**Background**
Factories that move material on wheeled trolleys want a low driverless cart that drives under a trolley, couples to it and tows it along a fixed route. We build factory transport equipment to order and expect to deliver 30 carts a year.

The trolleys exist. Their underside is 440 mm above the floor and their wheels leave 750 mm clear. On the centre line, 750 mm apart, are two round sockets of 32 mm bore, open right through.

**Goals**
- Tow a loaded trolley of up to 500 kg, with a pull of up to 400 N at either socket, at 30 m/min or more, equally well in both directions.
- Enter each socket by at least 15 mm at full width.
- Turn on the spot, without a trolley, in a 2 m aisle.
- Follow the plants' magnetic floor tape and read their floor tags.
- Run an 8 hour shift on 24 V. No battery that is lifted by hand may exceed 25 kg.
- Stop from full speed within 0.5 m of detecting a person or obstacle, low or high. Stop also when touched anywhere across the leading end.
- Let staff uncouple a dead cart and push it away.
- Bear 500 kg set down on its body while it stands.

**Constraints**
- Empty mass about 150 kg.
- Floors rise or dip up to 10 mm under the cart's length and carry occasional drops of oil.
- Indoors, 5 to 40 °C. The sides will brush racks and door frames.
- ISO 3691-4 for driverless trucks.
- We have a general metalworking shop with machining, welding, sheet work and plastics cutting. Outside firms offer casting, forging, moulding, extrusion, printing, gear cutting, spring coiling, heat treatment, coating and circuit boards.

---

**What the trolley asks of the cart**

1. **Tow, don't lift.** Lifting would put 4.9 kN through a mechanism under a 440 mm ceiling. Towing needs only 400 N, or 200 N at each of two drive wheels. I use a second, rare case for strength: 500 kg stands on the body and a hump throws nearly all of the 6.6 kN onto the drives. That is 3,000 N a wheel.

2. **Two drive wheels in the middle, four casters outside.** One steered wheel near an end, say 550 mm from the middle, would turn the cart about an axle 550 mm the other way. The far corner would then sweep a circle of about 2.8 m. Two wheels driven in opposite directions turn the cart about its middle. Over the bumpers it measures 1,654 x 680 mm, so its circle is at most 2 x √(827² + 340²) = 1,788 mm. Both ends have the same tape sensor, safety sensors and bumper.

3. **Two 12 V batteries, one each side of the drives.** A single 24 V block of this capacity would weigh about 40 kg. Two 65 Ah blocks weigh about 20 kg each. They stand in wells open at the top, with the tow pins and electrical bays beyond them.

**Keeping grip on an uneven floor**

4. **Each drive slides upright on two columns.** Rigid wheels would hang free in a 10 mm hollow. A swing arm 150 mm long, pivoted 100 mm above the floor, would lose 200 x 100/150 = 133 N of wheel load in one direction of pull. At a friction of 0.5, (500 - 133) x 0.5 = 184 N, which is too little. Upright columns keep the load independent of the pull.
   - Each spring gives 1.83 N/mm x (199 - 104) mm = 174 N. Two springs and the drive's own 152 N put 500 N on the floor.
   - Travel is 12 mm each way. At full droop 456 N remains, or 228 N of grip.
   - At 3,000 N, the tread's 84 mm overhang loads each ball bush with 3,000 x 84/(2 x 99.5) = 1,270 N. The bushes bear 1,370 N at rest. Half of the full 6.6 kN would ask 1,390 N, so the casters' share must be worked out or larger bushes fitted.

5. **A flat gearbox, standing up.** The 24 V, 200 W motor gives 0.65 N m x 50 x 0.85 = 27.6 N m, or 276 N at a 200 mm wheel. The speed is 3,000/50 x π x 0.2 = 37.7 m/min. Lying down, the gearbox would be 223 mm long, and the bulkheads leave 217 mm.

6. **The wheel has its own bearings.** Two 6205 bearings in a turned housing take the wheel's load, and the hollow gearbox shaft supplies only torque. At 3,000 N the outer bearing sees 3,000 x 72.5/34 = 6.4 kN, under its static rating of 7.8 kN.

7. **The pull must not rear the cart.** 400 N at 440 mm makes 176 N m. The casters keep about 680 N of the empty weight; swung inward they stand 485 mm from the middle and hold 330 N m. Twin caster wheels roll round where one wide wheel would scrub.

**Finding and leaving the sockets**

8. **Two sprung steel pins.** A self-locking 200 N actuator lifts each pin 80 mm. Its tip reaches 480 mm and its full diameter 468 mm, so 28 mm enters the socket on a flat floor. A pin that misses waits on its spring. On a dead cart someone pushes it down 65 mm with a rod through the open socket, to 25 mm below the mouth. Someone must hold both pins down while a helper moves the cart. After 750 mm the trailing pin springs into the other socket and must be pushed down again.

9. **Brakes that open by hand.** Spring-applied brakes close without power. One T-handle in the left wheel arch draws both open through a Bowden cable and locks by a twist.

**Stopping before contact**

10. **Sensors protect at speed, the bumper at creep.** Each end has a floor scanner looking level at 70 mm through a slot, and an obstacle sensor tipped up 28 degrees. They stop the cart for anything they see within 0.6 m. Set to 0.4 N m, the brakes drag with about 235 N a wheel. For 670 kg that gives 0.28 m of braking and 0.09 m of reaction.

11. **A floating bumper bar.** An acetal bar slides 12 mm on three sprung rods and squeezes two contact edges. The middle rod locates it. In the nose's front wall the outer rods run in 12.5 mm slots, so the bar can grow and shrink with temperature.

**A body for 30 carts a year**

12. **Welded sheet, no press tools.** S235, mostly 1.5 to 3 mm thick, is laser cut, bent and welded between two full-length side plates, then powder coated. Clinch nuts give thin sheet usable threads. Laminate rub strips stand 20 mm out, level with the wheels.

13. **Cables.** Power sits in the rear bay and control in the front. Battery cables run on the left, most signals on the right, through grommets. Motor and hood cables have slack loops for their travel.

**Making**
- Laser and press brake: body, stainless hoods, brackets and electrical plates.
- Turning: axles, housings, columns, pins, rods, spacers, spring seats and pin guides. Fits are ground, reamed or bored in one chucking.
- Milling after welding: drive plates, because welding the guide sleeves moves them.
- Sawing and routing: bumpers, rub strips and battery collars.
- Moulding: the grooved NBR treads, cured onto their aluminium wheel centres.
- Other outside work: coating, coiled springs, and the circuit board that drives the pin actuators.
- Bought: gearmotors, casters, bearings, ball bushes, actuators, sensors, batteries, hinges and switchgear.

**Assembly and service**
1. Weld and coat the body; fit casters and grommets.
2. Build each drive on the bench with its columns and springs. Lift it in from below and fix it with four screws.
3. Add wheels, rub strips and the brake release.
4. Fit the pin guides, then each pin unit from below with two screws.
5. Fit bumpers, floor sensors, electrical plates, cables and hoods.
6. Knot the battery handles' ropes 40 mm shorter, on spare batteries too. Clamp and plug in the batteries; test the stop circuits.

For service the hoods swing up on friction hinges, and drives and pin units come out downward with the cart raised.

**Check against the brief**
- 500 kg, 400 N pull: to be tested. The gearmotors give over 540 N. At a friction of 0.5 the worst grip of both treads is 456 N, which leaves 56 N to move the cart itself, and oil would cut this. Under a smooth tread the oil would have no way out, so 36 grooves, 3 mm wide and deep, run across each tread. They need tests on an oily floor for pull and braking. Below a friction of 400/912 = 0.44 the springs must press harder.
- 30 m/min, both directions: met, 37.7 m/min.
- Trolley clearance: met, 680 mm wide in 750 mm and at most 423 mm high under 440 mm. The battery handles stand highest: on their ropes as delivered, one pulled up would reach 463 mm and catch the trolley. Knotted 40 mm shorter, the ropes stop it at 423 mm, which leaves 7 mm where the floor takes 10 mm.
- Socket entry: met in height, 28 mm on a flat floor and 18 mm where the cart stands 10 mm lower than the trolley, against 15 mm. Sideways a pin has 1 mm each way; how far aside its sprung taper still finds a socket must be tested. Pins 10 mm shorter would enter only 8 mm where the cart stands low. Lowered, the pins stand at 400 mm, so the side plates rise to 400 mm too and keep a load set down on the body off them.
- 2 m aisle: missed. The circle fits, 1.79 m, but nothing watches the sides during the turn. A safety scanner on each side must cover the swept circle and stop the turn. Still to be worked out are a place from which it sees past the drive wheel and the casters without standing out beyond the rub strips, its zones, and its share in the stop circuit. The model has no side scanners, and this holds up its release.
- Tape and tags: to be tested.
- 8 hours: to be tested. 24 V x 65 Ah/8 h allows 195 W on average, less at a sparing depth of discharge. Pulling 400 N at full speed takes 400 x 0.628/0.85 = 296 W at the motor shafts alone, so the buyer must say how much of a shift that fills.
- Battery under 25 kg: met, about 20 kg.
- Stop in 0.5 m: to be tested; 0.38 m calculated. Missed for what hangs high: within 0.6 m the tipped sensor looks up to 195 + 699 x tan 28° = 567 mm. A sensor that looks higher must be added.
- Stop on touch: to be tested. The bumper trips after an estimated 4.5 to 6 mm. From full speed its 12 mm stroke is far too short, so there the sensors must act first. At 3 m/min the remaining stroke would be enough only if the brakes acted within about 0.08 s, half the reaction time reckoned for the scanners. So the controller holds creep to 1.5 m/min: 25 mm/s x 0.15 s + 0.45 mm of braking = 4.2 mm, within the 6 mm left. Whether the motors tow evenly at 3,000 x 1.5/37.7 = 119 rpm must be tested.
- Dead cart: to be tested for pushing force. If loads cover the sockets, the rod can't reach the pins and another release is needed: a question for the buyer.
- 500 kg on the body: to be tested. Four casters would carry 142 kg each, but two diagonal ones 284 kg, too much for a 250 kg rating. The twin casters are therefore specified for 350 kg, which leaves a fifth for a load off centre but may make them heavier. Whether such casters are sold in this height and swing must be checked. Turning on the spot so loaded is at the edge of grip; this is a tug.
- 150 kg: missed, about 170 kg estimated. Steel sheet and lead batteries are the price. Lithium batteries would save about 20 kg but cost more: will the buyer pay for them or accept 170 kg? With them the casters would hold (680 - 20 x 9.81) x 0.485 = 235 N m, still over the pull's 176 N m.
- 10 mm floor: met, 12 mm each way, with 30 mm under the lowest sensor.
- 5 to 40 °C: to be tested.
- Brushing racks: to be tested for wear.
- ISO 3691-4: to be tested and assessed. Detecting persons needs performance level d, which none of the specified sensors states, so certified ones must be chosen and may need more room.

design.py (build123d, millimetres) builds the pieces and their assembly, and ends with product, the parts list, where each made piece names the folder of its shop programs. Its other words: bodies: what moves as one, the first standing still; joins: how the copies of a body hold; joints: a tree, each at 0 in the pose drawn; stops: copies that meet at the end of a range; couples: gears, screws, belts and cables; rolls: how it runs on the floor; springs: their two ends; cables: drawn only; order: each copy with the way it comes from, and how far; show: about six seconds of the product at work; along: threaded on before the wire is fixed; bends: pressed aside as the other moves; carries: the load of its use; yearly: how many are made in a year; spec: the ratings, loads, sizes and flows of such a product; drives: what moves each axis; tools: tool points with their payload. Part 1 of 4:

FILE: design.py
"""Low two-ended 500 kg line-guided cart: differential drive, four casters, two tow pins.

X points to the front, Y to the left; the origin is on the floor between the drive wheels.
Copy 1 of a pair is the front or the right one, copy 2 the rear or the left one.
"""
import math

from build123d import *


# ---------------------------------------------------------------- welded body
HALF_W, SIDE_T = 320, 3
INSIDE = HALF_W - SIDE_T
TOP_Z, SKIRT_Z, CUTOUT_Z = 400, 50, 105
ARCH_X, SKIRT_X, CHEEK_X, NOSE_X = 188, 435, 717, 795
ARCH_Z = 224  # the arch's crown lies behind the rub strip
CHEEK_HOLES, CHEEK_HOLE_Z, CHEEK_HOLE_D = (751, 774), 89, 4  # the plate hangs by these until it is welded
SIDE_OUTLINE = [  # front half: x, z, corner radius
    (24, ARCH_Z, 40), (ARCH_X, 176, 18), (ARCH_X, SKIRT_Z, 3), (SKIRT_X, SKIRT_Z, 3), (SKIRT_X, CUTOUT_Z, 18),
    (682, CUTOUT_Z, 40), (714, SKIRT_Z, 50), (NOSE_X, SKIRT_Z, 2), (NOSE_X, 150, 2), (CHEEK_X, 164, 48),
    (CHEEK_X, 298, 22), (473, 341, 40), (446, TOP_Z, 16)]
DECK_T, DECK_Z, DECK_X, STEP_Z = 2, 380, 448, 305
UNDER_DECK = DECK_Z - DECK_T
DECK_FOLD = [(DECK_X, STEP_Z), (DECK_X, DECK_Z), (-DECK_X, DECK_Z), (-DECK_X, STEP_Z)]
WELL_X, WELL_L, WELL_W, WELL_T = 217.5, 215, 400, 1.5
WELL_Z = 158  # underside of the wells: the batteries' plugs and bars stay under the side plates' top edges
WELL_Y = WELL_W / 2 + WELL_T
WELL_FOLD = [(-WELL_Y, UNDER_DECK), (-WELL_Y, WELL_Z), (WELL_Y, WELL_Z), (WELL_Y, UNDER_DECK)]
# The leads enter each well at the back of a niche in its left end. Unplugged, they turn up inside the niche and lie back on the deck:
# they need 20 mm for that, and the battery's rim passes 38 mm from the grommet.
NICHE_W, NICHE_Y, NICHE_R = 104, 232, 8
NICHE_H = 46
NICHE_FOLD = [(-NICHE_W / 2, 0), (-NICHE_W / 2, NICHE_Y - WELL_Y), (NICHE_W / 2, NICHE_Y - WELL_Y), (NICHE_W / 2, 0)]
NICHE_Z, NICHE_SLOT, NICHE_SLOT_Z = UNDER_DECK - NICHE_H / 2, (72, 22), 353
WELL_WINDOW = 150  # as high as the bulkheads' windows
BULKHEAD_XS = [s * WELL_X + e * (WELL_L + WELL_T) / 2 for s in (1, -1) for e in (-1, 1)]
WING_Z, DUCT_Y, DUCT_Z, DUCT_D = 235, 260, 275, 40  # bulkhead wings and their cable holes
WING_NOTCH = (10, 16)  # clears a rub strip's nut
BULKHEAD_WINDOW = (320, 120, 255)  # airs the battery: width, height, middle
TUB_T = 2.5
TUB_FOLD = [(ARCH_X, WING_Z), (ARCH_X, SKIRT_Z), (SKIRT_X, SKIRT_Z), (SKIRT_X, CUTOUT_Z)]
TUB_WINDOW = (325, 200, 180, 190)  # service openings: x, y, length, width
TUB_VENT = (108, 260, 64)  # cools the motors: z, width, height
TUB_HOLE = (286, 117, 8)  # vent in the wall of the wheel arch: y, z, diameter
FLOOR_T, FLOOR_X0, FLOOR_X1 = 5, 426, 690
FLOOR_Z = CUTOUT_Z + FLOOR_T
FLOOR_WINDOW = (550, 180, 310)  # x, length, width
TUBE_X, TUBE_W, TUBE_H, TUBE_T = 665, 40, 20, 1.5
NOSE_T, NOSE_Z = 2.5, 140
NOSE_FOLD = [(NOSE_X, SKIRT_Z), (NOSE_X, NOSE_Z), (FLOOR_X1, NOSE_Z), (FLOOR_X1, CUTOUT_Z)]
SLOT_W, SLOT_H, SLOT_Z = 200, 30, 75
BEND_R = {1.5: 1.5, 2: 2, 2.5: 2.5, 3: 3}  # inside radius by sheet thickness
GROMMET_HOLE, CLINCH_HOLE = 12, {4: 5.4, 5: 6.4, 6: 8.7}  # for sensor leads, and for clinch nuts by thread
WASHER = {5: (10, 5.3, 1), 6: (12, 6.4, 1.6), 8: (16, 8.4, 1.6)}  # ISO 7089: outside, bore, thickness
CLEAR = {3: 3.4, 4: 4.5, 5: 5.5, 6: 6.6, 8: 9, 10: 11}  # clearance holes by thread
FLOAT_HOLE, WIDE_WASHER = 10, (17, 6.4, 3)  # an M6 screw on a thick DIN 7349 washer takes up 2 mm of welding error

# ---------------------------------------------------------------- rub strips and bumpers
STRIP_L, STRIP_H, STRIP_T, STRIP_Z = 1380, 40, 20, 240
STRIP_TAPER, STRIP_TIP, STRIP_PITCH, STRIP_CBORE = 110, 6, 320, 13
STRIP_SEATS = [(k * STRIP_PITCH, 4 if abs(k) == 2 else 10) for k in range(-2, 3)]  # x, height of the washer's seat
BUMPER_L, BUMPER_H, BUMPER_T, BUMPER_Z = 680, 50, 32, 125
BUMPER_END_R, BUMPER_EDGE_R, BUMPER_SEAT, BUMPER_CBORE = 12, 3, 25, 11
BUMPER_SCREWS = (-270, 0, 270)
BUMPER_TRAVEL, BUMPER_PLAY, BUMPER_NOTCH = 12, 2, 8  # the back is rebated, and notched for the side plates, to slide over the nose
REBATE_Y, REBATE_TOP = HALF_W + BUMPER_PLAY, NOSE_Z + BUMPER_PLAY - BUMPER_Z
ROD_D, ROD_L, ROD_HOLE, ROD_THREAD = 10, 132, 10.5, (5, 0.8, 13, 16)  # the rods run in both walls of the nose
ROD_SWAY = 5  # the holes in the back wall are slots, so that one end of the bar can give alone
ROD_FLOAT = 2  # the outer holes in the front wall are slots too: the acetal bar grows and shrinks about its middle rod
ROD_SEAT, ROD_POCKET = 21, 15  # floor and diameter of the pockets for rods and springs
E_GROOVE, E_GROOVE_W, E_CLIP_D, E_CLIP_T = 8, 1.05, 16, 1  # DIN 6799
E_CLIP_AT = -ROD_SEAT - NOSE_T - E_CLIP_T
RETURN_D, RETURN_WIRE, RETURN_COILS, RETURN_FREE = 14, 1, 4, 30  # 10 N each as fitted
EDGE_Y, EDGE_Z, EDGE_L, EDGE_H, EDGE_T = 195, 121, 100, 25, 25  # contact edges between nose and bumper
POCKET_L, POCKET_H, POCKET_D, POCKET_R = 120, 30, EDGE_T + 0.5, 8.5
EDGE_LEAD_Y, AERIAL_LEAD_Y, TAPE_LEAD_Y, LASER_LEAD_Y, LEAD_HOLE = 160, -30, 30, 85, 8
NOSE_LEADS = (-EDGE_LEAD_Y, AERIAL_LEAD_Y, TAPE_LEAD_Y, LASER_LEAD_Y, EDGE_LEAD_Y)

# ---------------------------------------------------------------- drive (sizes along the axle count from the cart's middle)
WHEEL_D, WHEEL_W, WHEEL_IN, TREAD_R = 200, 70, 270, 8
TREAD_GROOVES, TREAD_GROOVE = 36, 3  # grooves across the tread let oil out sideways: their number, and their width and depth
AXLE_Z = WHEEL_D / 2
RIM_D, DISH_D, DISH_FLOOR_D, DISH_R = 163, 150, 138, 8
WEB_Z, WEB_T, RECESS_D, RECESS_R = 20, 10, 146, 4  # back of the wheel
SPIGOT_D, WHEEL_PCD, WHEEL_SCREWS, WHEEL_CLOCK = 35, 70, 5, 47
FIT = 0.03  # play of pilots and spigots, taken off the shaft
LEAD_IN = 0.8
MOUNT_T, MOUNT_IN, MOUNT_LOW, MOUNT_HIGH = 10, 216, -58, 76  # the drive plate
MOUNT_Y, MOUNT_OUT = MOUNT_IN + MOUNT_T / 2, MOUNT_IN + MOUNT_T
SHIM_T = 0.5  # DIN 988 ring
BEARING_BORE, BEARING_D, BEARING_W, RING_D = 25, 52, 15, 33.6  # 6205-2RS
BEARING_AT = (225, 259)
HOUSING_IN, HOUSING_OUT, HOUSING_D, HOUSING_PILOT = 217, 276, 66, 62
HOUSING_FLANGE_D, HOUSING_FLANGE_T, HOUSING_PCD, HOUSING_LIP = 100, 12, 82, 46
BORE_GROOVE, BORE_GROOVE_W, BORE_CLIP_T = 55, 2.15, 2  # DIN 472 ring
SPACER_D, SPACER_BORE, OUTER_SPACER_D = 32, 25.2, 51.8
SPACER_L = BEARING_AT[1] - BEARING_AT[0] - BEARING_W
AXLE_IN, AXLE_FLANGE_D, AXLE_FLANGE_T, CENTRE_HOLE = 144, 90, 12, 8  # behind the wheel
SEAT_D, STUB_D = BEARING_BORE + 0.01, BEARING_BORE - 0.02  # k6 under the bearings, g6 in the gearbox
WEB_IN = WHEEL_IN + WEB_Z
AXLE_SHOULDER, AXLE_STEP, AXLE_END = BEARING_AT[1] + BEARING_W, BEARING_AT[0] - 2, WEB_IN + WEB_T + 2
KEY_W, KEY_H, KEY_L, KEY_DEPTH, KEY_AT = 8, 7, 50, 4, 180  # DIN 6885
END_THREAD, END_DRILL = 20, 25
END_WASHER_D, END_WASHER_T = 36, 5
GEARBOX_W, GEARBOX_IN, GEARBOX_PCD, HOLLOW_D = 104, 144, 120, 40
HOLLOW_IN, HOLLOW_OUT = GEARBOX_IN - 2, MOUNT_IN + 1
GEAR_SHAFTS = [(0, 59.4), (22, 98.6), (0, 119)]  # second shaft, first shaft, motor
GEAR_STAGES = [(45, 14.4, 184, 204), (36, 9, 168, 182), (24, 6, 156, 166)]  # wheel and pinion radius, from, to
MOTOR_IN, MOTOR_UP, MOTOR_SHAFT, BRAKE_D, BRAKE_L = 69, GEAR_SHAFTS[2][1], 10, 76, 37
MOTOR_BOX = (40, 18, 36, 104)  # terminal box: width, height, length, middle
MOTOR_PLUG_X, MOTOR_PLUG_D, MOTOR_PLUG_H = 9, 15, 10  # keyed plugs for power and Hall sensors
LEVER_AT, LEVER_L, LEVER_W, LEVER_T, LEVER_PIN = -20, 94, 12, 3, 6  # hand release of the brake
RELEASE_X, RELEASE_Y, RELEASE_Z = -146, 274, AXLE_Z + MOTOR_UP - LEVER_L  # its handle, in the left wheel arch
RELEASE_PULL, RELEASE_D, RELEASE_L, RELEASE_HOLE, RELEASE_W, WIRE_D = 26, 12, 45, 12.5, 36, 1.6
LEVER_SWING = math.degrees(RELEASE_PULL / 2 / LEVER_L)  # the two levers share the pull
COLLET_AT = 5 - RELEASE_L  # inner end of the handle's stem

# ---------------------------------------------------------------- suspension: each drive slides upright on two columns
BUMP, DROOP = 12, 12
COLUMN_X, COLUMN_D, COLUMN_THREAD = 83, 20, (8, 1.25, 16, 20)  # hardened shaft h6
BUSH_D, BUSH_L = 32, 42  # linear ball bush LM20UU
SLEEVE_D, SLEEVE_L, SLEEVE_Z = 40, 150, SKIRT_Z + DROOP  # 3000 N on a wheel put 1270 N on each bush, which bears 1370 at rest
SLEEVE_GROOVE, SLEEVE_GROOVE_AT, CLIP_GROOVE, CLIP_W, CLIP_T = 33.7, 3, 19, 1.3, 1.2  # DIN 472 and DIN 471 rings
CUP_T, CUP_STUB, CUP_PLAY, CUP_BORE, CUP_SPIGOT, CUP_EDGE = 5, 4, 0.1, 20.2, 27, 0.4  # the spring holds its seats on their flanges
BUSH_AT = (SLEEVE_GROOVE_AT + CLIP_T, SLEEVE_L - CUP_STUB - 0.3 - BUSH_L)
BUSH_SPACER_D, BUSH_SPACER_T, BUSH_SPACER_L = 30, 1.5, BUSH_AT[1] - BUSH_AT[0] - BUSH_L
# 1.83 N/mm and 174 N each; with the drive's own 152 N that makes 500 N under the wheel, and 456 N at full droop
SPRING_D, SPRING_WIRE, SPRING_COILS, SPRING_FREE, SPRING_L = 34, 3.2, 20, 199, 104
# Each spring's force is measured on the bench, and it gets none to six rings, 3.7 N apiece: that sets the wheel's load within 5 N.
PACK_RING, PACK_COUNT = (40, 28, 2), 3  # DIN 988: outside, bore, thickness
PACK_Z = SLEEVE_Z + SLEEVE_L + CUP_T
SPRING_Z = PACK_Z + PACK_COUNT * PACK_RING[2]
# The bump stop: the two seats' spigots close on a thin, hard ring, which gives 1.5 mm under 3000 N on the wheel. Even without
# the ring they would meet with the tread 4 mm under the rub strip and 8 mm under the arch.
BUMP_D, BUMP_BORE, BUMP_L = 25, 19, 4
CUP_SPIGOT_L = (SPRING_Z + SPRING_L - PACK_Z - BUMP - BUMP_L) / 2
BRIDGE_Z, BRIDGE_W, BRIDGE_T, BRIDGE_HOLE = SPRING_Z + SPRING_L + CUP_T, 50, 6, 32.2
BRIDGE_END_W, BRIDGE_END_X, BRIDGE_WAIST_X = 70, 60, 35  # wide round the holes: 170 MPa with 3000 N on the stops
CLIP_AT = BRIDGE_Z + CUP_STUB + 1 - SKIRT_Z  # this ring keeps the springs on while the unit is out of the cart
COLUMN_L = CLIP_AT + 6
TIE_Y, TIE_W, TIE_T, TIE_EAR = 253, 24, 10, 36  # the bar that carries the columns
TIE_X, TIE_PITCH, TIE_PAD = 208, 32, (28, 56)  # where it is screwed under the tubs

# ---------------------------------------------------------------- casters
CASTER_X, CASTER_Y, CASTER_D, TRAIL = 520, 245, 75, 35
CASTER_W, CASTER_HUB_W, TWIN_PITCH = 21, 22, 24  # two wheels side by side roll round where one wide one would scrub
CASTER_PLATE, CASTER_HOLES, CASTER_T, RACE_D, RACE_H, CASTER_AXLE = (100, 85), (80, 60), 4, 64, 14, 10
CASTER_HUB = Location((-TRAIL, 0, CASTER_D / 2 - CUTOUT_Z), (90, 0, 0))
CROWN_Z, FORK_W = -CASTER_T - RACE_H, 3 * TWIN_PITCH - CASTER_HUB_W
CASTER_BOLTS = [(i * CASTER_HOLES[0] / 2, j * CASTER_HOLES[1] / 2) for i in (-1, 1) for j in (-1, 1)]

# ---------------------------------------------------------------- tow pins
TOW_X, TOW_D, TOW_PLAY = 375, 30, 0.1
TOW_LIFT = 80
TOW_TIP_D, TOW_TIP_L = 16, 12  # the taper finds a socket that stands aside
TOW_YIELD = 65  # a pin that misses waits on its spring and snaps in later; a hand can push it out of the trolley
GUIDE_FLANGE_D, GUIDE_FLANGE_T, GUIDE_PCD, GUIDE_CBORE, GUIDE_SEAT = 72, 10, 58, 8, 5.5
GUIDE_D, GUIDE_L, GUIDE_HOLE = 42, 60, 42.3
SHELF_Z, SHELF_W, SHELF_T = 329, 90, 2.5  # welded in line with the deck's hole on a mandrel
SHELF_FOLD = [(-SHELF_W / 2, UNDER_DECK), (-SHELF_W / 2, SHELF_Z), (SHELF_W / 2, SHELF_Z)]  # the cheek leads the pin's load into the deck
EYE_Z, EYE_W, EYE_HOLE, ACTUATOR_L, ACTUATOR_OFF = 66, 20, 6.4, 105 + TOW_LIFT, 38
ACTUATOR_TOP = EYE_W / 2 + 94  # end of the motor can
SOCKET_D, SOCKET_DEPTH, CROSS_PIN_D, CROSS_PIN_UP, CROSS_SLOT = 20.5, 142, 6, 12, 6.4
TOW_Z = EYE_Z + ACTUATOR_L - CROSS_PIN_UP
TOW_L = TOP_Z - TOW_Z  # lowered, the tip is level with the side plates' top edges
LIFT_D, LIFT_WIRE, LIFT_COILS, LIFT_FREE = 19, 1.6, 24, 167  # spring inside the pin: 25 N as fitted, 60 N pushed down
LIFT_AT = CROSS_PIN_UP + EYE_W / 2
LIFT_L = SOCKET_DEPTH - LIFT_AT
TAB_W, EYE_GAP = 24, EYE_W + 2  # the actuator's eye floats between two lugs
CARRIER_T, CARRIER_W, CARRIER_BACK, CARRIER_WEB, CARRIER_TOP = 2.5, 56, -27, 32.5, SHELF_Z - 2  # pin, actuator and sensors are one unit
CARRIER_FOLD = [(CARRIER_BACK, SKIRT_Z - CARRIER_T), (CARRIER_WEB, SKIRT_Z - CARRIER_T), (CARRIER_WEB, CARRIER_TOP), (CARRIER_BACK, CARRIER_TOP)]
CARRIER_HATCH, CARRIER_SCREWS = (9, -16, 78, 96), (-76, 44)  # it goes in through the tub's floor: x, y, length, width
PROBE_D, PROBE_L, PROBE_GAP, PROBE_NUT_T = 8, 30, 1, 4  # inductive sensors M8 x 1
PROBE_ZS = (TOW_Z + 7, TOW_Z + TOW_LIFT - 7)  # the lower one sees the pin only when it is down; the upper one loses it only when it is up
SEEKER_X, SEEKER_D, SEEKER_L, SEEKER_HOLE, SEEKER_HEAD = 424, 12, 30, 12.5, 3  # trolley sensor, M12 x 1

# ---------------------------------------------------------------- hoods
HOOD_T, HOOD_W, HOOD_SLOPE, WALL_X, FOOT_X = 1.5, 2 * INSIDE - 4, 10, 708, 736
HINGE_L, HINGE_LEAF, HINGE_T, HINGE_UP, HINGE_Y, HINGE_Z = 55, 23, 4, 5.5, 255, 339
HINGE_HOLES = [(14.5, -15), (14.5, 15)]
BACKING_W, BACKING_T, BACKING_L = 20, 4, 2 * HINGE_Y + HINGE_L  # spreads the hinges' load under the hood
HINGE_X, HOOD_OPEN = DECK_X + HINGE_UP, 107.4
PANEL = Plane((HINGE_X, 0, HINGE_Z), (1, 0, 0), (0, 0, 1)).rotated((0, HOOD_SLOPE, 0)).offset(-HINGE_UP)
STEP = Plane((DECK_X, 0, HINGE_Z), (0, 0, 1), (1, 0, 0))
HOOD_BACK = PANEL.from_local_coords((-2, 0, 0))
BROW_Z = HOOD_BACK.Z - (WALL_X - HOOD_BACK.X) * math.tan(math.radians(HOOD_SLOPE))
HOOD_FOLD = [(FOOT_X, NOSE_Z + HOOD_T), (WALL_X, NOSE_Z + HOOD_T), (WALL_X, BROW_Z), (HOOD_BACK.X, HOOD_BACK.Z)]
FOOT_SCREW_X, FOOT_SCREW_Y = 724, 285
BUTTON_HOLE, BUTTON_S, BUTTON_PITCH = 22.3, 126, 65  # IEC 60947-5-1 panel hole
START_Y, STOP_Y, MUSHROOM_Y, RESET_Y = (35 + k * BUTTON_PITCH for k in range(4))
REAR_MUSHROOM_Y, KEY_SWITCH_Y, SOUNDER_Y = STOP_Y, MUSHROOM_Y, RESET_Y  # the rear hood has the same row of holes
BLOCK_L, BLOCK_DEPTH = 38, 50  # contact blocks
BUTTON_STRIP_W, BUTTON_STRIP_T = 56, 3  # takes a slap on the mushroom stop
BUTTON_PANEL = HOOD_T + BUTTON_STRIP_T
LOOM_S, LOOM_DEPTH, LOOM_D, SADDLE_Y = 38, 18, 21, -37.5  # where the hood's leads are tied
METER_AT, METER_FACE, METER_HOLE, METER_DEPTH = (62, 100), (34, 62), (28, 56), 22
CHARGE_AT, CHARGE_W, CHARGE_T, CHARGE_PITCH, CHARGE_HOLE, CHARGE_DEPTH = (96, -120), 86, 8, 60.3, 46, 24  # 86 mm wall plate
PLUG_SWITCH, PLUG_SWITCH_AT = (10, 22, 14), 13  # behind the socket: the charger's plug pushes it open
PULL_Z, PULL_PITCH, PULL_OUT, PULL_T, PULL_H = 278, 128, 28, 8, 12
SCAN_Z, SCAN_TILT, SCAN_W, SCAN_H, SCAN_L, SCAN_BASE, SCAN_R = 195, 28, 80, 66, 68, 16, 18
SCAN_SCREWS, SCAN_SEAT = [(-22, -21), (22, -21)], 22
WEDGE_H, WEDGE_T = 60, 20
WEDGE_LEAD_D, WEDGE_LEAD_Z = 18, 6  # way for the sensor's lead
WEDGE_SCREWS = [(-10, -14), (10, -14)]  # y, z
WEDGE_M5, WEDGE_M4 = (5, 0.8, 11, 14), (4, 0.7, 10, 12.5)  # thread, pitch, tapped and drilled depth
WEDGE_FACE = Plane((WEDGE_T, 0, 0), (0, 1, 0), (math.cos(math.radians(SCAN_TILT)), 0, math.sin(math.radians(SCAN_TILT))))

# ---------------------------------------------------------------- batteries
BATTERY_L, BATTERY_W, BATTERY_H, MAT_T = 350, 167, 180, 3  # 65 Ah block
COLLAR_T, COLLAR_PLAY, COLLAR_R = 20, 1, 5.5  # frame that centres the battery
COLLAR_LEAD, COLLAR_SLOPE = 10, 30  # depth and angle of its lead-in, which catches a battery that comes down 8 mm aside
BATTERY_PLAY = 5  # a block may be 2 mm over size and swell by 3; the bar clamps it on the mat
COLLAR_WINDOW = (BATTERY_W + BATTERY_PLAY, BATTERY_L + BATTERY_PLAY)
LINER_SIZE, LINER_R, LINER_HOLE = (WELL_L - COLLAR_PLAY, WELL_W - 2 * BEND_R[WELL_T]), 6, 7
BATTERY_Z = WELL_Z + WELL_T + MAT_T
BATTERY_TOP = BATTERY_Z + BATTERY_H
POST_X, POST_Y, POST_D, POST_H, POST_THREAD = -40, 140, 18, 6, 14
FUSE_L, FUSE_W, FUSE_H, FUSE_SEAT = 46, 24, 19, POST_H + 3  # fuse and cover on the plus post
KNOT_D = 20  # the ropes are knotted under the rim, 40 mm shorter than delivered: a grip pulled up stands at 423, under the trolley
GRIP_SPAN, GRIP_RISE, GRIP_W, GRIP_T, ROPE_D, ROPE_L = 134, 12, 20, 13, 12, 97
GRIP_POSES = [(217, -1, 377, 4), (234, 1, 385, 5), (-216, -1, 384, 5), (-226, 1, 370, 6)]  # x, side, z, tilt
BAR_Y, BAR_L, BAR_W, BAR_T, BAR_RIB, BAR_TAB, BAR_ROD_X, BAR_ROD_L = 75, 209, 32, 3, 15, 43, 97, 210
BAR_FOLD = [(-BAR_W / 2, 0), (BAR_W / 2, 0), (BAR_W / 2, BAR_TAB)]
PLUG_L, PLUG_W, PLUG_T, PLUG_UP, PLUG_POLE, PLUG_SCREWS = 36, 36, 16, 26, 7, [(-14, -9.5), (-14, 9.5)]
BAR_PLUG_HOLES = [(-x, PLUG_UP + z) for x, z in PLUG_SCREWS]
PLUG_Y = BAR_Y + BAR_W / 2 - BAR_T - PLUG_T / 2

# ---------------------------------------------------------------- guidance and electrics
TAPE_X, TAPE_Z, TAPE_L, TAPE_W, TAPE_H, TAPE_SCREW_Y = 716, 30, 165, 30, 25, 72
EAR_Y, EAR_Z, EAR_W, EAR_T = 110, 70, 20, 3
AERIAL_AT, AERIAL_SIZE = (TAPE_X + 5, -42, TAPE_Z + TAPE_H + EAR_T), (16, 44, 12)  # it looks out through the nose's slot
BRACKET_FOLD = [(TAPE_X - 20, TAPE_Z + TAPE_H), (NOSE_X - NOSE_T, TAPE_Z + TAPE_H), (NOSE_X - NOSE_T, EAR_Z + 14)]
# A floor scanner hangs head down behind each nose's slot and sweeps a level fan of 146 degrees through it, 70 mm above the floor:
# it sees a foot, a pallet or someone lying down, over the cart's whole width from 40 mm ahead of the bumper.
LASER_X, LASER_Z = 765, 70  # its axis and its beam
LASER_W, LASER_H, LASER_BASE, LASER_HEAD_D, LASER_UP = 50, 70, 35, 44, 44  # LASER_UP: from the beam to the top of its base
LASER_SCREWS, LASER_SCREW_UP, LASER_THREAD, LASER_GLAND = (-17, 17), 28, 7, 8  # M3 in its back, and the lead at its side
LASER_BACK = LASER_X - LASER_W / 2
LASER_FOLD = [BRACKET_FOLD[0], (LASER_BACK, TAPE_Z + TAPE_H), (LASER_BACK, LASER_Z + LASER_SCREW_UP + 6)]  # the bracket's tongue that carries it
READER_X, READER_W, READER_H, READER_PITCH, SOCKET_HOLE = 280, 80, 20, 65, 12
PLATE_X0, PLATE_X1, PLATE_W, PLATE_T = 440, 680, 384, 2
PLATE_Z = FLOOR_Z + PLATE_T
PLATE_SCREWS = [(x, s * 182) for x in (462, 628) for s in (-1, 1)]
RAIL_X, RAIL_L, RAIL_W, RAIL_H, RAIL_SCREWS = 615, 340, 35, 7.5, (-140, 0, 140)  # EN 60715 top-hat rail
RAIL_UNITS = {  # place along the rail, width, length, height, height of the terminals, ways a side
    "PLC": (-108, 110, 90, 75, 50, 12), "Radio": (-36, 30, 90, 70, 50, 3), "Safety relay": (-6, 22.5, 99, 105, 70, 4),
    "Converter": (24, 35, 90, 95, 70, 4), "Zone relay": (53.5, 22.5, 99, 105, 70, 4), "Charge relay": (75, 18, 82, 66, 44, 2),
    "Terminal row": (126, 82, 50, 42, 36, 10), "Supply row": (51, 66, 50, 42, 36, 8), "Fuse holder": (-158, 18, 82, 66, 44, 1),
    "Charge fuse": (-139.5, 18, 82, 66, 44, 1), "Isolator": (-112, 36, 82, 72, 44, 1), "Contactor": (-70, 45, 78, 88, 60, 4),
    "Precharge relay": (8, 17.5, 90, 66, 44, 3)}
CONTACTOR_PITCH = 46
DRIVER_X, DRIVER_Y, DRIVER_L, DRIVER_W, DRIVER_H, DRIVER_HOLES = 515, 72, 140, 100, 45, (80, 128)
DRIVER_PLUG_PITCH, DRIVER_FOOT = 40, 4
BOARD_AT, BOARD_L, BOARD_W, BOARD_T, BOARD_HOLES = (505, -100), 80, 100, 1.6, (70, 90)
STANDOFF_D, STANDOFF_H = 4.2, 10
BOARD_PLUGS = {"supply": (30, -28), "front pin": (-30, -26), "rear pin": (-30, 26), "control": (30, 24)}


# ================================================================ sketch helpers
def rounded(points):
    """A closed outline through (x, y) or (x, y, corner radius)."""
    with BuildSketch() as outline:
        Polygon(*[p[:2] for p in points], align=None)
        for x, y, *radius in points:
            if radius and radius[0]:
                fillet(outline.vertices().sort_by_distance((x, y, 0))[0], radius[0])
    return outline.sketch


def folded(line, t):
    """The section of a bent sheet, in the XZ plane: one face follows the line, the metal lies to its left."""
    ways = [(Vector(b) - Vector(a)).normalized() for a, b in zip(line, line[1:])]
    near, far = [], []
    for k, point in enumerate(line):
        a, b = ways[max(k - 1, 0)], ways[min(k, len(ways) - 1)]
        shift = Vector(-a.Y - b.Y, a.X + b.X) * (t / (1 + a.dot(b)))
        turn, r = a.cross(b).Z, BEND_R[t]
        radii = (0, 0) if abs(turn) < 1e-6 else (r + t, r) if turn > 0 else (r, r + t)
        near.append((*point, radii[0]))
        far.append((point[0] + shift.X, point[1] + shift.Y, radii[1]))
    return Plane.XZ * rounded(near + far[::-1])


def turned(points):
    """The half section of a round piece about Z, through (radius, z) or (radius, z, corner radius)."""
    return Plane.XZ * rounded(points)


def ring(d, bore, length, edge):
    """A plain turned ring on z = 0, with all four edges broken."""
    with BuildPart() as part:
        Cylinder(d / 2, length, align=UP)
        Hole(bore / 2)
        if edge:
            chamfer(part.edges().filter_by(GeomType.CIRCLE), edge)
    return part.part


def coil(d, wire, length):
    return ring(d, d - 2 * wire, length, 0)  # a spring's envelope


def circle_of(pcd, count, start=0):
    return [(pcd / 2 * math.cos(a), pcd / 2 * math.sin(a)) for a in (math.radians(start + 360 * k / count) for k in range(count))]


def corners(length, width, x=0, y=0):
    return [(x + i * length / 2, y + j * width / 2) for i in (-1, 1) for j in (-1, 1)]


def drill_point(d):
    return d / 2 / math.tan(math.radians(59))


def tapped(d, pitch, thread, depth):
    """A blind tapped hole going down from z = 0: the thread, the tap drill under it and the drill's point."""
    core = d - pitch
    with BuildPart() as hole:
        revolve(turned([(0, 0), (d / 2, 0), (d / 2, -thread), (core / 2, -thread), (core / 2, -depth), (0, -depth - drill_point(core))]), Axis.Z)
    return hole.part


UP, DOWN = (Align.CENTER, Align.CENTER, Align.MIN), (Align.CENTER, Align.CENTER, Align.MAX)
WHEEL_HOLES = circle_of(WHEEL_PCD, WHEEL_SCREWS, WHEEL_CLOCK)
HOUSING_HOLES = circle_of(HOUSING_PCD, 4, 45)
GEARBOX_HOLES = circle_of(GEARBOX_PCD, 4, 45)
GUIDE_HOLES = circle_of(GUIDE_PCD, 4, 45)
HINGE_SCREWS = [(s, side * HINGE_Y + y) for side in (-1, 1) for s, y in HINGE_HOLES]
CHARGE_SCREWS = [(CHARGE_AT[0], CHARGE_AT[1] + s * CHARGE_PITCH / 2) for s in (-1, 1)]
TIE_SCREWS = [(TIE_X, TIE_Y + s * TIE_PITCH / 2) for s in (-1, 1)]
TUB_NUTS = [(x, s * y) for s in (-1, 1) for x, y in TIE_SCREWS] + [(TOW_X, y) for y in CARRIER_SCREWS]
READER_SCREWS = corners(READER_PITCH, READER_PITCH, READER_X)
DRIVER_SCREWS = [p for s in (-1, 1) for p in corners(*DRIVER_HOLES, DRIVER_X, s * DRIVER_Y)]
BOARD_SCREWS = corners(*BOARD_HOLES, *BOARD_AT)


# ================================================================ welded body
def make_side_plate():
    with BuildPart() as plate:
        with BuildSketch():
            add(rounded(SIDE_OUTLINE + [(-x, z, r) for x, z, r in reversed(SIDE_OUTLINE)]))
            with Locations(*[(x, STRIP_Z) for x, _ in STRIP_SEATS]):
                Circle(CLINCH_HOLE[6] / 2, mode=Mode.SUBTRACT)  # for the rub strip's nuts
            with Locations(*[(x, CHEEK_HOLE_Z) for x in CHEEK_HOLES]):
                Circle(CHEEK_HOLE_D / 2, mode=Mode.SUBTRACT)
        extrude(amount=SIDE_T)
    return plate.part


def make_deck():
    with BuildPart() as deck:
        extrude(folded(DECK_FOLD, DECK_T), amount=INSIDE, both=True)
        with BuildSketch(Plane.XY.offset(DECK_Z)):
            with Locations((WELL_X, 0), (-WELL_X, 0)):
                RectangleRounded(WELL_L, WELL_W, 3)
                RectangleRounded(NICHE_W, NICHE_Y, NICHE_R, align=(Align.CENTER, Align.MIN))
            with PolarLocations(0, 2):
                with Locations((TOW_X, 0)):
                    Circle(GUIDE_HOLE / 2)
                    with Locations(*GUIDE_HOLES):
                        Circle(CLINCH_HOLE[4] / 2)
                with Locations((SEEKER_X, 0)):
                    Circle(SEEKER_HOLE / 2)
        extrude(amount=-DECK_T, mode=Mode.SUBTRACT)
        with BuildSketch(STEP):
            with Locations(*HINGE_SCREWS):
                Circle(CLINCH_HOLE[4] / 2)  # in both steps
        extrude(amount=-2 * DECK_X, mode=Mode.SUBTRACT)
    return deck.part


def make_bulkhead():
    foot, notch_y, notch_z = WELL_Y + 1.5, INSIDE - WING_NOTCH[0], WING_Z + WING_NOTCH[1]
    half = [(foot, WELL_Z - 4, 2), (foot, WING_Z, 1.5), (notch_y, WING_Z, 0), (notch_y, notch_z, 3), (INSIDE, notch_z, 0), (INSIDE, UNDER_DECK, 0)]
    with BuildPart() as plate:
        with BuildSketch():
            add(rounded(half + [(-y, z, r) for y, z, r in reversed(half)]))
            with Locations((DUCT_Y, DUCT_Z), (-DUCT_Y, DUCT_Z)):
                Circle(DUCT_D / 2, mode=Mode.SUBTRACT)
            with Locations((0, BULKHEAD_WINDOW[2])):
                RectangleRounded(*BULKHEAD_WINDOW[:2], 25, mode=Mode.SUBTRACT)
        extrude(amount=WELL_T)
    return plate.part


def make_well():
    with BuildPart() as well:
        extrude(folded(WELL_FOLD, WELL_T), amount=WELL_L / 2, both=True)
        with BuildSketch(Plane.YZ.offset(WELL_Y)):
            with Locations((0, UNDER_DECK)):
                RectangleRounded(NICHE_W, 2 * NICHE_H, 6)  # opens into the niche
        extrude(amount=-WELL_T, mode=Mode.SUBTRACT)
        with BuildSketch(Plane.YZ):
            with Locations((0, BULKHEAD_WINDOW[2])):
                RectangleRounded(WELL_WINDOW, BULKHEAD_WINDOW[1], 25)
        extrude(amount=WELL_Y, both=True, mode=Mode.SUBTRACT)
        with Locations((BAR_Y, -BAR_ROD_X, WELL_Z + WELL_T), (BAR_Y, BAR_ROD_X, WELL_Z + WELL_T)):
            Hole(CLINCH_HOLE[6] / 2, WELL_T)
    return well.part


def make_lead_niche():
    with BuildPart() as niche:
        extrude(folded(NICHE_FOLD, WELL_T), amount=NICHE_H / 2, both=True)
        with BuildSketch(Plane.XY.offset(NICHE_Y - WELL_Y)):
            with Locations((0, NICHE_Z - NICHE_SLOT_Z)):
                SlotOverall(*NICHE_SLOT)
        extrude(amount=WELL_T, mode=Mode.SUBTRACT)
    return niche.part


def make_tub():
    x, y, length, width = TUB_WINDOW
    with BuildPart() as tub:
        extrude(folded(TUB_FOLD, TUB_T), amount=INSIDE, both=True)
        with BuildSketch(Plane.YZ.offset(ARCH_X)):
            with Locations((0, WELL_Z)):
                Rectangle(2 * WELL_Y + 1, WING_Z, align=(Align.CENTER, Align.MIN))  # the well lies in this notch
            with Locations((TUB_HOLE[0], TUB_HOLE[1]), (-TUB_HOLE[0], TUB_HOLE[1])):
                Circle(TUB_HOLE[2] / 2)
            with Locations((0, TUB_VENT[0])):
                RectangleRounded(*TUB_VENT[1:], 25)
        extrude(amount=TUB_T, mode=Mode.SUBTRACT)
        with BuildSketch(Plane.XY.offset(SKIRT_Z)):
            with Locations((x, y), (x, -y)):
                RectangleRounded(length, width, 40)
            with Locations(*READER_SCREWS):
                Circle(CLINCH_HOLE[4] / 2)
            with Locations((READER_X, 0)):
                Circle(SOCKET_HOLE / 2)
            with Locations((TOW_X + CARRIER_HATCH[0], CARRIER_HATCH[1])):
                RectangleRounded(*CARRIER_HATCH[2:], 6)
            with Locations(*TUB_NUTS):
                Circle(CLINCH_HOLE[6] / 2)
        extrude(amount=TUB_T, mode=Mode.SUBTRACT)
    return tub.part


def make_bay_floor():
    x, length, width = FLOOR_WINDOW
    with BuildPart() as floor:
        with BuildSketch():
            with Locations((FLOOR_X0, 0)):
                Rectangle(FLOOR_X1 - FLOOR_X0, 2 * INSIDE, align=(Align.MIN, Align.CENTER))
            with Locations((x, 0)):
                RectangleRounded(length, width, 40, mode=Mode.SUBTRACT)
            with Locations((CASTER_X, CASTER_Y), (CASTER_X, -CASTER_Y)), Locations(*CASTER_BOLTS):
                Circle(CLEAR[8] / 2, mode=Mode.SUBTRACT)
            with Locations(*PLATE_SCREWS):
                Circle(5 / 2, mode=Mode.SUBTRACT)  # M5
        extrude(amount=FLOOR_T)
    return floor.part


def make_cross_tube():
    with BuildPart() as tube:
        with BuildSketch(Plane.XZ):
            RectangleRounded(TUBE_W, TUBE_H, 2 * TUBE_T)
            RectangleRounded(TUBE_W - 2 * TUBE_T, TUBE_H - 2 * TUBE_T, TUBE_T, mode=Mode.SUBTRACT)
        extrude(amount=INSIDE, both=True)
    return tube.part


def make_nose():
    with BuildPart() as nose:
        extrude(folded(NOSE_FOLD, NOSE_T), amount=INSIDE, both=True)
        with BuildSketch(Plane.YZ.offset(NOSE_X)):
            with Locations((0, SLOT_Z)):
                RectangleRounded(SLOT_W, SLOT_H, 6)
            with Locations((EAR_Y, EAR_Z), (-EAR_Y, EAR_Z)):
                Circle(CLEAR[4] / 2)
            with Locations((BUMPER_SCREWS[1], BUMPER_Z)):
                Circle(ROD_HOLE / 2)
            with Locations(*[(y, BUMPER_Z) for y in BUMPER_SCREWS[::2]]):
                SlotCenterToCenter(ROD_FLOAT, ROD_HOLE)
            with Locations((EDGE_LEAD_Y, EDGE_Z), (-EDGE_LEAD_Y, EDGE_Z)):
                Circle(LEAD_HOLE / 2)
        extrude(amount=-NOSE_T, mode=Mode.SUBTRACT)
        with Locations((FOOT_SCREW_X, FOOT_SCREW_Y, NOSE_Z), (FOOT_SCREW_X, -FOOT_SCREW_Y, NOSE_Z)):
            Hole(CLINCH_HOLE[5] / 2, NOSE_T)
        with BuildSketch(Plane.YZ.offset(FLOOR_X1)):
            with Locations(*[(y, EDGE_Z) for y in NOSE_LEADS]):
                Circle(GROMMET_HOLE / 2)
            with Locations(*[(y, BUMPER_Z) for y in BUMPER_SCREWS]):
                SlotCenterToCenter(ROD_SWAY, ROD_HOLE)
        extrude(amount=NOSE_T, mode=Mode.SUBTRACT)
    return nose.part


def make_spring_bridge():
    quarter = [(BULKHEAD_XS[0] - WELL_T / 2, BRIDGE_END_W / 2, 0), (BRIDGE_END_X, BRIDGE_END_W / 2, 20), (BRIDGE_WAIST_X, BRIDGE_W / 2, 20)]
    half = quarter + [(-x, y, r) for x, y, r in reversed(quarter)]
    with BuildPart() as bridge:
        with BuildSketch():
            add(rounded(half + [(-x, -y, r) for x, y, r in half]))
            with GridLocations(2 * COLUMN_X, 0, 2, 1):
                Circle(BRIDGE_HOLE / 2, mode=Mode.SUBTRACT)
        extrude(amount=BRIDGE_T)
    return bridge.part


def make_release_bracket():
    wall, half = -ARCH_X - RELEASE_X, RELEASE_W / 2
    with BuildPart() as bracket:
        with BuildSketch():
            add(rounded([(wall, -half), (half, -half, 12), (half, half, 12), (wall, half)]))
            Circle(RELEASE_HOLE / 2, mode=Mode.SUBTRACT)
        extrude(amount=FLOOR_T)
    return bracket.part


def make_pin_shelf():
    back, front = BULKHEAD_XS[1] + WELL_T / 2 - TOW_X, DECK_X - DECK_T - TOW_X
    with BuildPart() as shelf:
        extrude(Pos(0, back) * folded(SHELF_FOLD, SHELF_T), amount=front - back, dir=(0, 1, 0))
        with BuildSketch(Plane.XY.offset(SHELF_Z)):
            Circle(GUIDE_HOLE / 2)
        extrude(amount=SHELF_T, mode=Mode.SUBTRACT)
        chamfer(shelf.edges().filter_by(Axis.X).group_by(Axis.Z)[-1].sort_by(Axis.Y)[-1], 5)  # clears the deck's bend
    return shelf.part


# ================================================================ rub strips, bumpers, hoods
def make_rub_strip():
    end, full = STRIP_L / 2, STRIP_L / 2 - STRIP_TAPER
    with BuildPart() as strip:
        with BuildSketch(Plane.XZ):
            Polygon((-end, 0), (end, 0), (end, STRIP_TIP), (full, STRIP_T), (-full, STRIP_T), (-end, STRIP_TIP), align=None)
        extrude(amount=STRIP_H / 2, both=True)
        for x, seat in STRIP_SEATS:
            with Locations((x, 0, STRIP_T)):
                CounterBoreHole(CLEAR[6] / 2, STRIP_CBORE / 2, STRIP_T - seat)
    return strip.part


def make_bumper():
    with BuildPart() as bumper:
        extrude(Plane.XZ * rounded([(-BUMPER_L / 2, 0), (BUMPER_L / 2, 0), (BUMPER_L / 2, BUMPER_T, BUMPER_END_R), (-BUMPER_L / 2, BUMPER_T, BUMPER_END_R)]), amount=BUMPER_H / 2, both=True)
        extrude(Plane.YZ * rounded([(-BUMPER_H / 2, 0), (BUMPER_H / 2, 0), (BUMPER_H / 2, BUMPER_T, BUMPER_EDGE_R), (-BUMPER_H / 2, BUMPER_T, BUMPER_EDGE_R)]), amount=BUMPER_L, both=True, mode=Mode.INTERSECT)
        with BuildSketch():
            with Locations((0, REBATE_TOP)):
                Rectangle(2 * REBATE_Y, BUMPER_H, align=(Align.CENTER, Align.MAX))
            with GridLocations(2 * REBATE_Y - BUMPER_NOTCH, 0, 2, 1):
                Rectangle(BUMPER_NOTCH, BUMPER_H)
        extrude(amount=BUMPER_TRAVEL, mode=Mode.SUBTRACT)
        with BuildSketch():
            with Locations((EDGE_Y, EDGE_Z - BUMPER_Z), (-EDGE_Y, EDGE_Z - BUMPER_Z)):
                RectangleRounded(POCKET_L, POCKET_H, POCKET_R)  # rooms for the contact edges
        extrude(amount=POCKET_D, mode=Mode.SUBTRACT)
        with Locations(*[(y, 0, ROD_SEAT) for y in BUMPER_SCREWS]):
            Cylinder(ROD_POCKET / 2, ROD_SEAT, align=DOWN, mode=Mode.SUBTRACT)
        with Locations(*[(y, 0, BUMPER_T) for y in BUMPER_SCREWS]):
            CounterBoreHole(CLEAR[5] / 2, BUMPER_CBORE / 2, BUMPER_T - BUMPER_SEAT)
    return bumper.part


def make_bumper_rod():
    with BuildPart() as rod:
        Cylinder(ROD_D / 2, ROD_L, align=DOWN)
        chamfer(rod.edges().group_by(Axis.Z)[0], LEAD_IN)
        with Locations((0, 0, E_CLIP_AT)):
            add(ring(ROD_D + 2, E_GROOVE, E_GROOVE_W, 0), mode=Mode.SUBTRACT)
        add(tapped(*ROD_THREAD), mode=Mode.SUBTRACT)
    return rod.part


def make_bumper_spring():
    return coil(RETURN_D, RETURN_WIRE, ROD_SEAT)


def hood(instruments):
    with BuildPart() as sheet:
        extrude(folded(HOOD_FOLD, HOOD_T), amount=HOOD_W / 2, both=True)
        with BuildSketch(PANEL):
            with Locations(*HINGE_SCREWS):
                Circle(CLEAR[4] / 2)
            with Locations(*[(BUTTON_S, y) for y in (START_Y, STOP_Y, MUSHROOM_Y, RESET_Y)]):
                Circle(BUTTON_HOLE / 2)
            if instruments:
                with Locations(METER_AT):
                    RectangleRounded(*METER_HOLE, 0.5)
                with Locations(CHARGE_AT):
                    Circle(CHARGE_HOLE / 2)
                with Locations(*CHARGE_SCREWS):
                    Circle(CLEAR[4] / 2)
        extrude(amount=-HOOD_T, mode=Mode.SUBTRACT)
        with BuildSketch(Plane.YZ.offset(WALL_X)):
            with Locations((PULL_PITCH / 2, PULL_Z), (-PULL_PITCH / 2, PULL_Z)):
                Circle(CLEAR[4] / 2)
            with Locations((0, SCAN_Z)):
                with Locations(*WEDGE_SCREWS):
                    Circle(CLEAR[5] / 2)
                with Locations((0, WEDGE_LEAD_Z)):
                    Circle(GROMMET_HOLE / 2)
        extrude(amount=-HOOD_T, mode=Mode.SUBTRACT)
        with Locations(*[(FOOT_SCREW_X, s * FOOT_SCREW_Y, NOSE_Z + HOOD_T) for s in (-1, 1)]):
            Hole(CLEAR[6] / 2, HOOD_T)
    return sheet.part


def make_front_hood():
    return hood(True)


def make_rear_hood():
    return hood(False)  # start button, mushroom stop, key switch and sounder


def make_hinge_strip():
    with BuildPart() as strip:
        with BuildSketch():
            with Locations((HINGE_HOLES[0][0], 0)):
                RectangleRounded(BACKING_W, BACKING_L, 3)
            with Locations(*HINGE_SCREWS):
                Circle(4 / 2, mode=Mode.SUBTRACT)  # M4
        extrude(amount=BACKING_T)
    return strip.part


def make_button_strip():
    with BuildPart() as strip:
        with BuildSketch():
            with Locations((BUTTON_S, (START_Y + RESET_Y) / 2)):
                RectangleRounded(BUTTON_STRIP_W, RESET_Y - START_Y + BUTTON_STRIP_W, 10)
                with GridLocations(0, BUTTON_PITCH, 1, 4):
                    Circle(BUTTON_HOLE / 2, mode=Mode.SUBTRACT)
        extrude(amount=BUTTON_STRIP_T)
    return strip.part


def make_sensor_wedge():
    lean = WEDGE_H / 2 * math.tan(math.radians(SCAN_TILT))
    with BuildPart() as wedge:
        with BuildSketch(Plane.XZ):
            Polygon((0, -WEDGE_H / 2), (WEDGE_T + lean, -WEDGE_H / 2), (WEDGE_T - lean, WEDGE_H / 2), (0, WEDGE_H / 2), align=None)
        extrude(amount=SCAN_W / 2, both=True)
        with Locations(Location((0, 0, WEDGE_LEAD_Z), (0, 90, 0))):
            Hole(WEDGE_LEAD_D / 2)
        with Locations(*[Location((0, y, z), (0, -90, 0)) for y, z in WEDGE_SCREWS]):
            add(tapped(*WEDGE_M5), mode=Mode.SUBTRACT)
        with Locations(WEDGE_FACE), Locations(*SCAN_SCREWS):
            add(tapped(*WEDGE_M4), mode=Mode.SUBTRACT)
    return wedge.part


# ================================================================ drive
def make_drive_plate():
    half = COLUMN_X - SLEEVE_D / 2
    with BuildPart() as plate:
        with BuildSketch():
            add(rounded([(-half, MOUNT_LOW, 16), (half, MOUNT_LOW, 16), (half, MOUNT_HIGH, 3), (-half, MOUNT_HIGH, 3)]))
            Circle(HOUSING_PILOT / 2, mode=Mode.SUBTRACT)
            with Locations(*HOUSING_HOLES):
                Circle(8 / 2, mode=Mode.SUBTRACT)  # M8
            with Locations(*GEARBOX_HOLES):
                Circle(CLEAR[8] / 2, mode=Mode.SUBTRACT)
        extrude(amount=MOUNT_T)
        chamfer(plate.edges().filter_by(GeomType.CIRCLE).filter_by(lambda edge: abs(edge.radius - HOUSING_PILOT / 2) < 0.01), LEAD_IN)
    return plate.part


def make_guide_sleeve():
    with BuildPart() as sleeve:
        add(ring(SLEEVE_D, BUSH_D, SLEEVE_L, LEAD_IN))
        with Locations((0, 0, SLEEVE_GROOVE_AT)):
            Cylinder(SLEEVE_GROOVE / 2, CLIP_W, align=UP, mode=Mode.SUBTRACT)
    return sleeve.part


def make_bush_spacer():
    return ring(BUSH_SPACER_D, BUSH_SPACER_D - 2 * BUSH_SPACER_T, BUSH_SPACER_L, 0)


def make_column():
    with BuildPart() as column:
        Cylinder(COLUMN_D / 2, COLUMN_L, align=UP)
        chamfer(column.edges().filter_by(GeomType.CIRCLE), LEAD_IN)
        with Locations((0, 0, CLIP_AT)):
            add(ring(COLUMN_D + 2, CLIP_GROOVE, CLIP_W, 0), mode=Mode.SUBTRACT)
        with Locations(Rot(180, 0, 0)):
            add(tapped(*COLUMN_THREAD), mode=Mode.SUBTRACT)
    return column.part

def make_tie_bar():
    inner, outer, tip = TIE_Y - TIE_W / 2, TIE_Y + TIE_W / 2, MOUNT_Y - TIE_EAR / 2
    (x0, x1), (y0, y1) = [(middle - size / 2, middle + size / 2) for middle, size in zip((TIE_X, TIE_Y), TIE_PAD)]
    half = [(COLUMN_X - TIE_EAR / 2, inner, 5), (COLUMN_X - TIE_EAR / 2, tip, 14), (COLUMN_X + TIE_EAR / 2, tip, 14), (COLUMN_X + TIE_EAR / 2, inner, 14),
            (x0, inner, 6), (x0, y0, 6), (x1, y0, 6), (x1, y1, 6), (x0, y1, 6), (x0, outer, 6)]
    with BuildPart() as bar:
        with BuildSketch():
            add(rounded(half + [(-x, y, r) for x, y, r in reversed(half)]))
            with Locations((COLUMN_X, MOUNT_Y), (-COLUMN_X, MOUNT_Y)):
                Circle(CLEAR[8] / 2, mode=Mode.SUBTRACT)  # the columns settle to the sleeves before their screws are tightened
            with Locations(*[(s * x, y) for s in (-1, 1) for x, y in TIE_SCREWS]):
                Circle(FLOAT_HOLE / 2, mode=Mode.SUBTRACT)
        extrude(amount=TIE_T)
    return bar.part


def make_bearing_housing():
    pilot, c, seat = (HOUSING_PILOT - FIT) / 2, LEAD_IN, BEARING_D / 2
    flange, shoulder, groove = MOUNT_OUT + HOUSING_FLANGE_T, BEARING_AT[1] + BEARING_W, BEARING_AT[0] - BORE_GROOVE_W
    with BuildPart() as housing:
        revolve(turned([
            (seat + c, HOUSING_IN), (pilot - c, HOUSING_IN), (pilot, HOUSING_IN + c), (pilot, MOUNT_OUT),
            (HOUSING_FLANGE_D / 2, MOUNT_OUT), (HOUSING_FLANGE_D / 2, flange - c), (HOUSING_FLANGE_D / 2 - c, flange),
            (HOUSING_D / 2, flange), (HOUSING_D / 2, HOUSING_OUT - c), (HOUSING_D / 2 - c, HOUSING_OUT),
            (HOUSING_LIP / 2, HOUSING_OUT), (HOUSING_LIP / 2, shoulder), (seat, shoulder), (seat, BEARING_AT[0]),
            (BORE_GROOVE / 2, BEARING_AT[0]), (BORE_GROOVE / 2, groove), (seat, groove), (seat, HOUSING_IN + c)]), Axis.Z)
        with Locations(*[(x, y, flange) for x, y in HOUSING_HOLES]):
            Hole(CLEAR[8] / 2, HOUSING_FLANGE_T)
    return housing.part


def make_axle():
    c, back, spigot = LEAD_IN, WEB_IN - AXLE_FLANGE_T, (SPIGOT_D - FIT) / 2
    with BuildPart() as axle:
        revolve(turned([
            (0, AXLE_IN), (STUB_D / 2 - c, AXLE_IN), (STUB_D / 2, AXLE_IN + c), (STUB_D / 2, AXLE_STEP - 1), (SEAT_D / 2, AXLE_STEP),
            (SEAT_D / 2, AXLE_SHOULDER), (SPACER_D / 2, AXLE_SHOULDER), (SPACER_D / 2, back, 2), (AXLE_FLANGE_D / 2 - c, back),
            (AXLE_FLANGE_D / 2, back + c), (AXLE_FLANGE_D / 2, WEB_IN), (spigot, WEB_IN), (spigot, AXLE_END - c), (spigot - c, AXLE_END),
            (CENTRE_HOLE / 2, AXLE_END), (0, AXLE_END - CENTRE_HOLE / 2)]), Axis.Z)
        with Locations(*[(x, y, WEB_IN) for x, y in WHEEL_HOLES]):
            Hole(8 / 2, AXLE_FLANGE_T)  # M8
        with Locations(Location((0, 0, AXLE_IN), (180, 0, 0))):
            add(tapped(8, 1.25, END_THREAD, END_DRILL), mode=Mode.SUBTRACT)
        with BuildSketch(Plane((0, BEARING_BORE / 2 - KEY_DEPTH, KEY_AT), (0, 0, 1), (0, 1, 0))):
            SlotOverall(KEY_L, KEY_W)
        extrude(amount=KEY_H, mode=Mode.SUBTRACT)
    return axle.part


def make_inner_spacer():
    return ring(SPACER_D, SPACER_BORE, SPACER_L, 0.4)


def make_outer_spacer():
    return ring(OUTER_SPACER_D, HOUSING_LIP, SPACER_L, 0.4)


def make_axle_collar():
    return ring(SPACER_D, SPACER_BORE, BEARING_AT[0] - HOLLOW_OUT - SHIM_T, 0.4)


def make_end_washer():
    return ring(END_WASHER_D, CLEAR[8], END_WASHER_T, 0.4)


def make_wheel_centre():
    face, c = WEB_Z + WEB_T, LEAD_IN
    with BuildPart() as wheel:
        revolve(turned([
            (SPIGOT_D / 2 + c, WEB_Z), (RECESS_D / 2, WEB_Z, RECESS_R), (RECESS_D / 2, c), (RECESS_D / 2 + c, 0), (RIM_D / 2, 0),
            (RIM_D / 2, WHEEL_W), (DISH_D / 2 + 2, WHEEL_W), (DISH_D / 2, WHEEL_W - 2), (DISH_FLOOR_D / 2, face, DISH_R),
            (SPIGOT_D / 2, face), (SPIGOT_D / 2, WEB_Z + c)]), Axis.Z)
        with Locations(*[(x, y, face) for x, y in WHEEL_HOLES]):
            Hole(CLEAR[8] / 2, WEB_T)
    return wheel.part


def make_tread():
    with BuildPart() as tread:
        revolve(turned([(RIM_D / 2, 0), (WHEEL_D / 2, 0, TREAD_R), (WHEEL_D / 2, WHEEL_W, TREAD_R), (RIM_D / 2, WHEEL_W)]), Axis.Z)
        with PolarLocations(WHEEL_D / 2, TREAD_GROOVES, 180 / TREAD_GROOVES):
            Box(2 * TREAD_GROOVE, TREAD_GROOVE, 3 * WHEEL_W, mode=Mode.SUBTRACT)
    return tread.part


def make_spring():
    return coil(SPRING_D, SPRING_WIRE, SPRING_L)


def make_spring_seat():
    c, bore, stub, top = LEAD_IN, CUP_BORE / 2, (BUSH_D - CUP_PLAY) / 2, CUP_T + CUP_SPIGOT_L
    with BuildPart() as seat:
        revolve(turned([(bore + c, -CUP_STUB), (stub - c, -CUP_STUB), (stub, c - CUP_STUB), (stub, 0), (SLEEVE_D / 2, 0), (SLEEVE_D / 2, CUP_T),
                        (CUP_SPIGOT / 2, CUP_T), (CUP_SPIGOT / 2, top - CUP_EDGE), (CUP_SPIGOT / 2 - CUP_EDGE, top),
                        (bore + CUP_EDGE, top), (bore, top - CUP_EDGE), (bore, c - CUP_STUB)]), Axis.Z)
    return seat.part


def make_bump_sleeve():
    return ring(BUMP_D, BUMP_BORE, BUMP_L, 0)


# ================================================================ tow pins
def make_tow_pin():
    r, c = (TOW_D - TOW_PLAY) / 2, LEAD_IN
    with BuildPart() as pin:
        revolve(turned([(SOCKET_D / 2, 0), (r - c, 0), (r, c), (r, TOW_L - TOW_TIP_L), (TOW_TIP_D / 2, TOW_L), (0, TOW_L),
                        (0, SOCKET_DEPTH), (SOCKET_D / 2, SOCKET_DEPTH)]), Axis.Z)
        with BuildSketch(Plane.XZ):
            with Locations((0, CROSS_PIN_UP + TOW_YIELD / 2)):
                SlotOverall(TOW_YIELD + CROSS_PIN_D, CROSS_SLOT, rotation=90)
        extrude(amount=TOW_D, both=True, mode=Mode.SUBTRACT)
    return pin.part


def make_pin_spring():
    return coil(LIFT_D, LIFT_WIRE, LIFT_L)


def make_pin_carrier():
    front, low, high = CARRIER_WEB - 4 * CARRIER_T, CARRIER_SCREWS[0] - 12, CARRIER_SCREWS[1] + 12
    with BuildPart() as carrier:
        extrude(folded(CARRIER_FOLD, CARRIER_T), amount=CARRIER_W / 2, both=True)
        with BuildSketch(Plane.XY.offset(SKIRT_Z)):
            add(rounded([(CARRIER_BACK, low, 8), (front, low, 8), (front, high, 8), (CARRIER_BACK, high, 8)]))  # the foot spans the hatch
            with Locations(*[(0, y) for y in CARRIER_SCREWS]):
                Circle(FLOAT_HOLE / 2, mode=Mode.SUBTRACT)
        extrude(amount=-CARRIER_T)
        with Locations((0, 0, CARRIER_TOP)):
            Hole(GUIDE_HOLE / 2, CARRIER_T)  # slips over the pin's guide
        with Locations(*[Location((CARRIER_WEB, 0, z), (0, 90, 0)) for z in PROBE_ZS]):
            Hole(CLEAR[PROBE_D] / 2, CARRIER_T)
    return carrier.part


def make_actuator_lug():
    foot = SKIRT_Z - EYE_Z
    with BuildPart() as lug:
        with BuildSketch():
            add(rounded([(-TAB_W / 2, foot), (TAB_W / 2, foot), (TAB_W / 2, TAB_W / 2, 10), (-TAB_W / 2, TAB_W / 2, 10)]))
            Circle(EYE_HOLE / 2, mode=Mode.SUBTRACT)
        extrude(amount=FLOOR_T)
    return lug.part


def make_pin_guide():
    c = LEAD_IN
    with BuildPart() as guide:
        revolve(turned([(TOW_D / 2, -GUIDE_L), (GUIDE_D / 2 - c, -GUIDE_L), (GUIDE_D / 2, c - GUIDE_L), (GUIDE_D / 2, 0), (GUIDE_FLANGE_D / 2, 0),
                        (GUIDE_FLANGE_D / 2, GUIDE_FLANGE_T, 2), (TOW_D / 2 + c, GUIDE_FLANGE_T), (TOW_D / 2, GUIDE_FLANGE_T - c)]), Axis.Z)
        with Locations(*[(x, y, GUIDE_FLANGE_T) for x, y in GUIDE_HOLES]):
            CounterBoreHole(CLEAR[4] / 2, GUIDE_CBORE / 2, GUIDE_FLANGE_T - GUIDE_SEAT, GUIDE_FLANGE_T)
    return guide.part


# ================================================================ batteries and electrics
def well_liner(t):
    with BuildPart() as liner:
        with BuildSketch():
            RectangleRounded(*LINER_SIZE, LINER_R)
            with Locations((BAR_ROD_X, BAR_Y), (-BAR_ROD_X, BAR_Y)):
                Circle(LINER_HOLE / 2, mode=Mode.SUBTRACT)  # the clamp rods pass
        extrude(amount=t)
    return liner.part


def make_battery_mat():
    return well_liner(MAT_T)
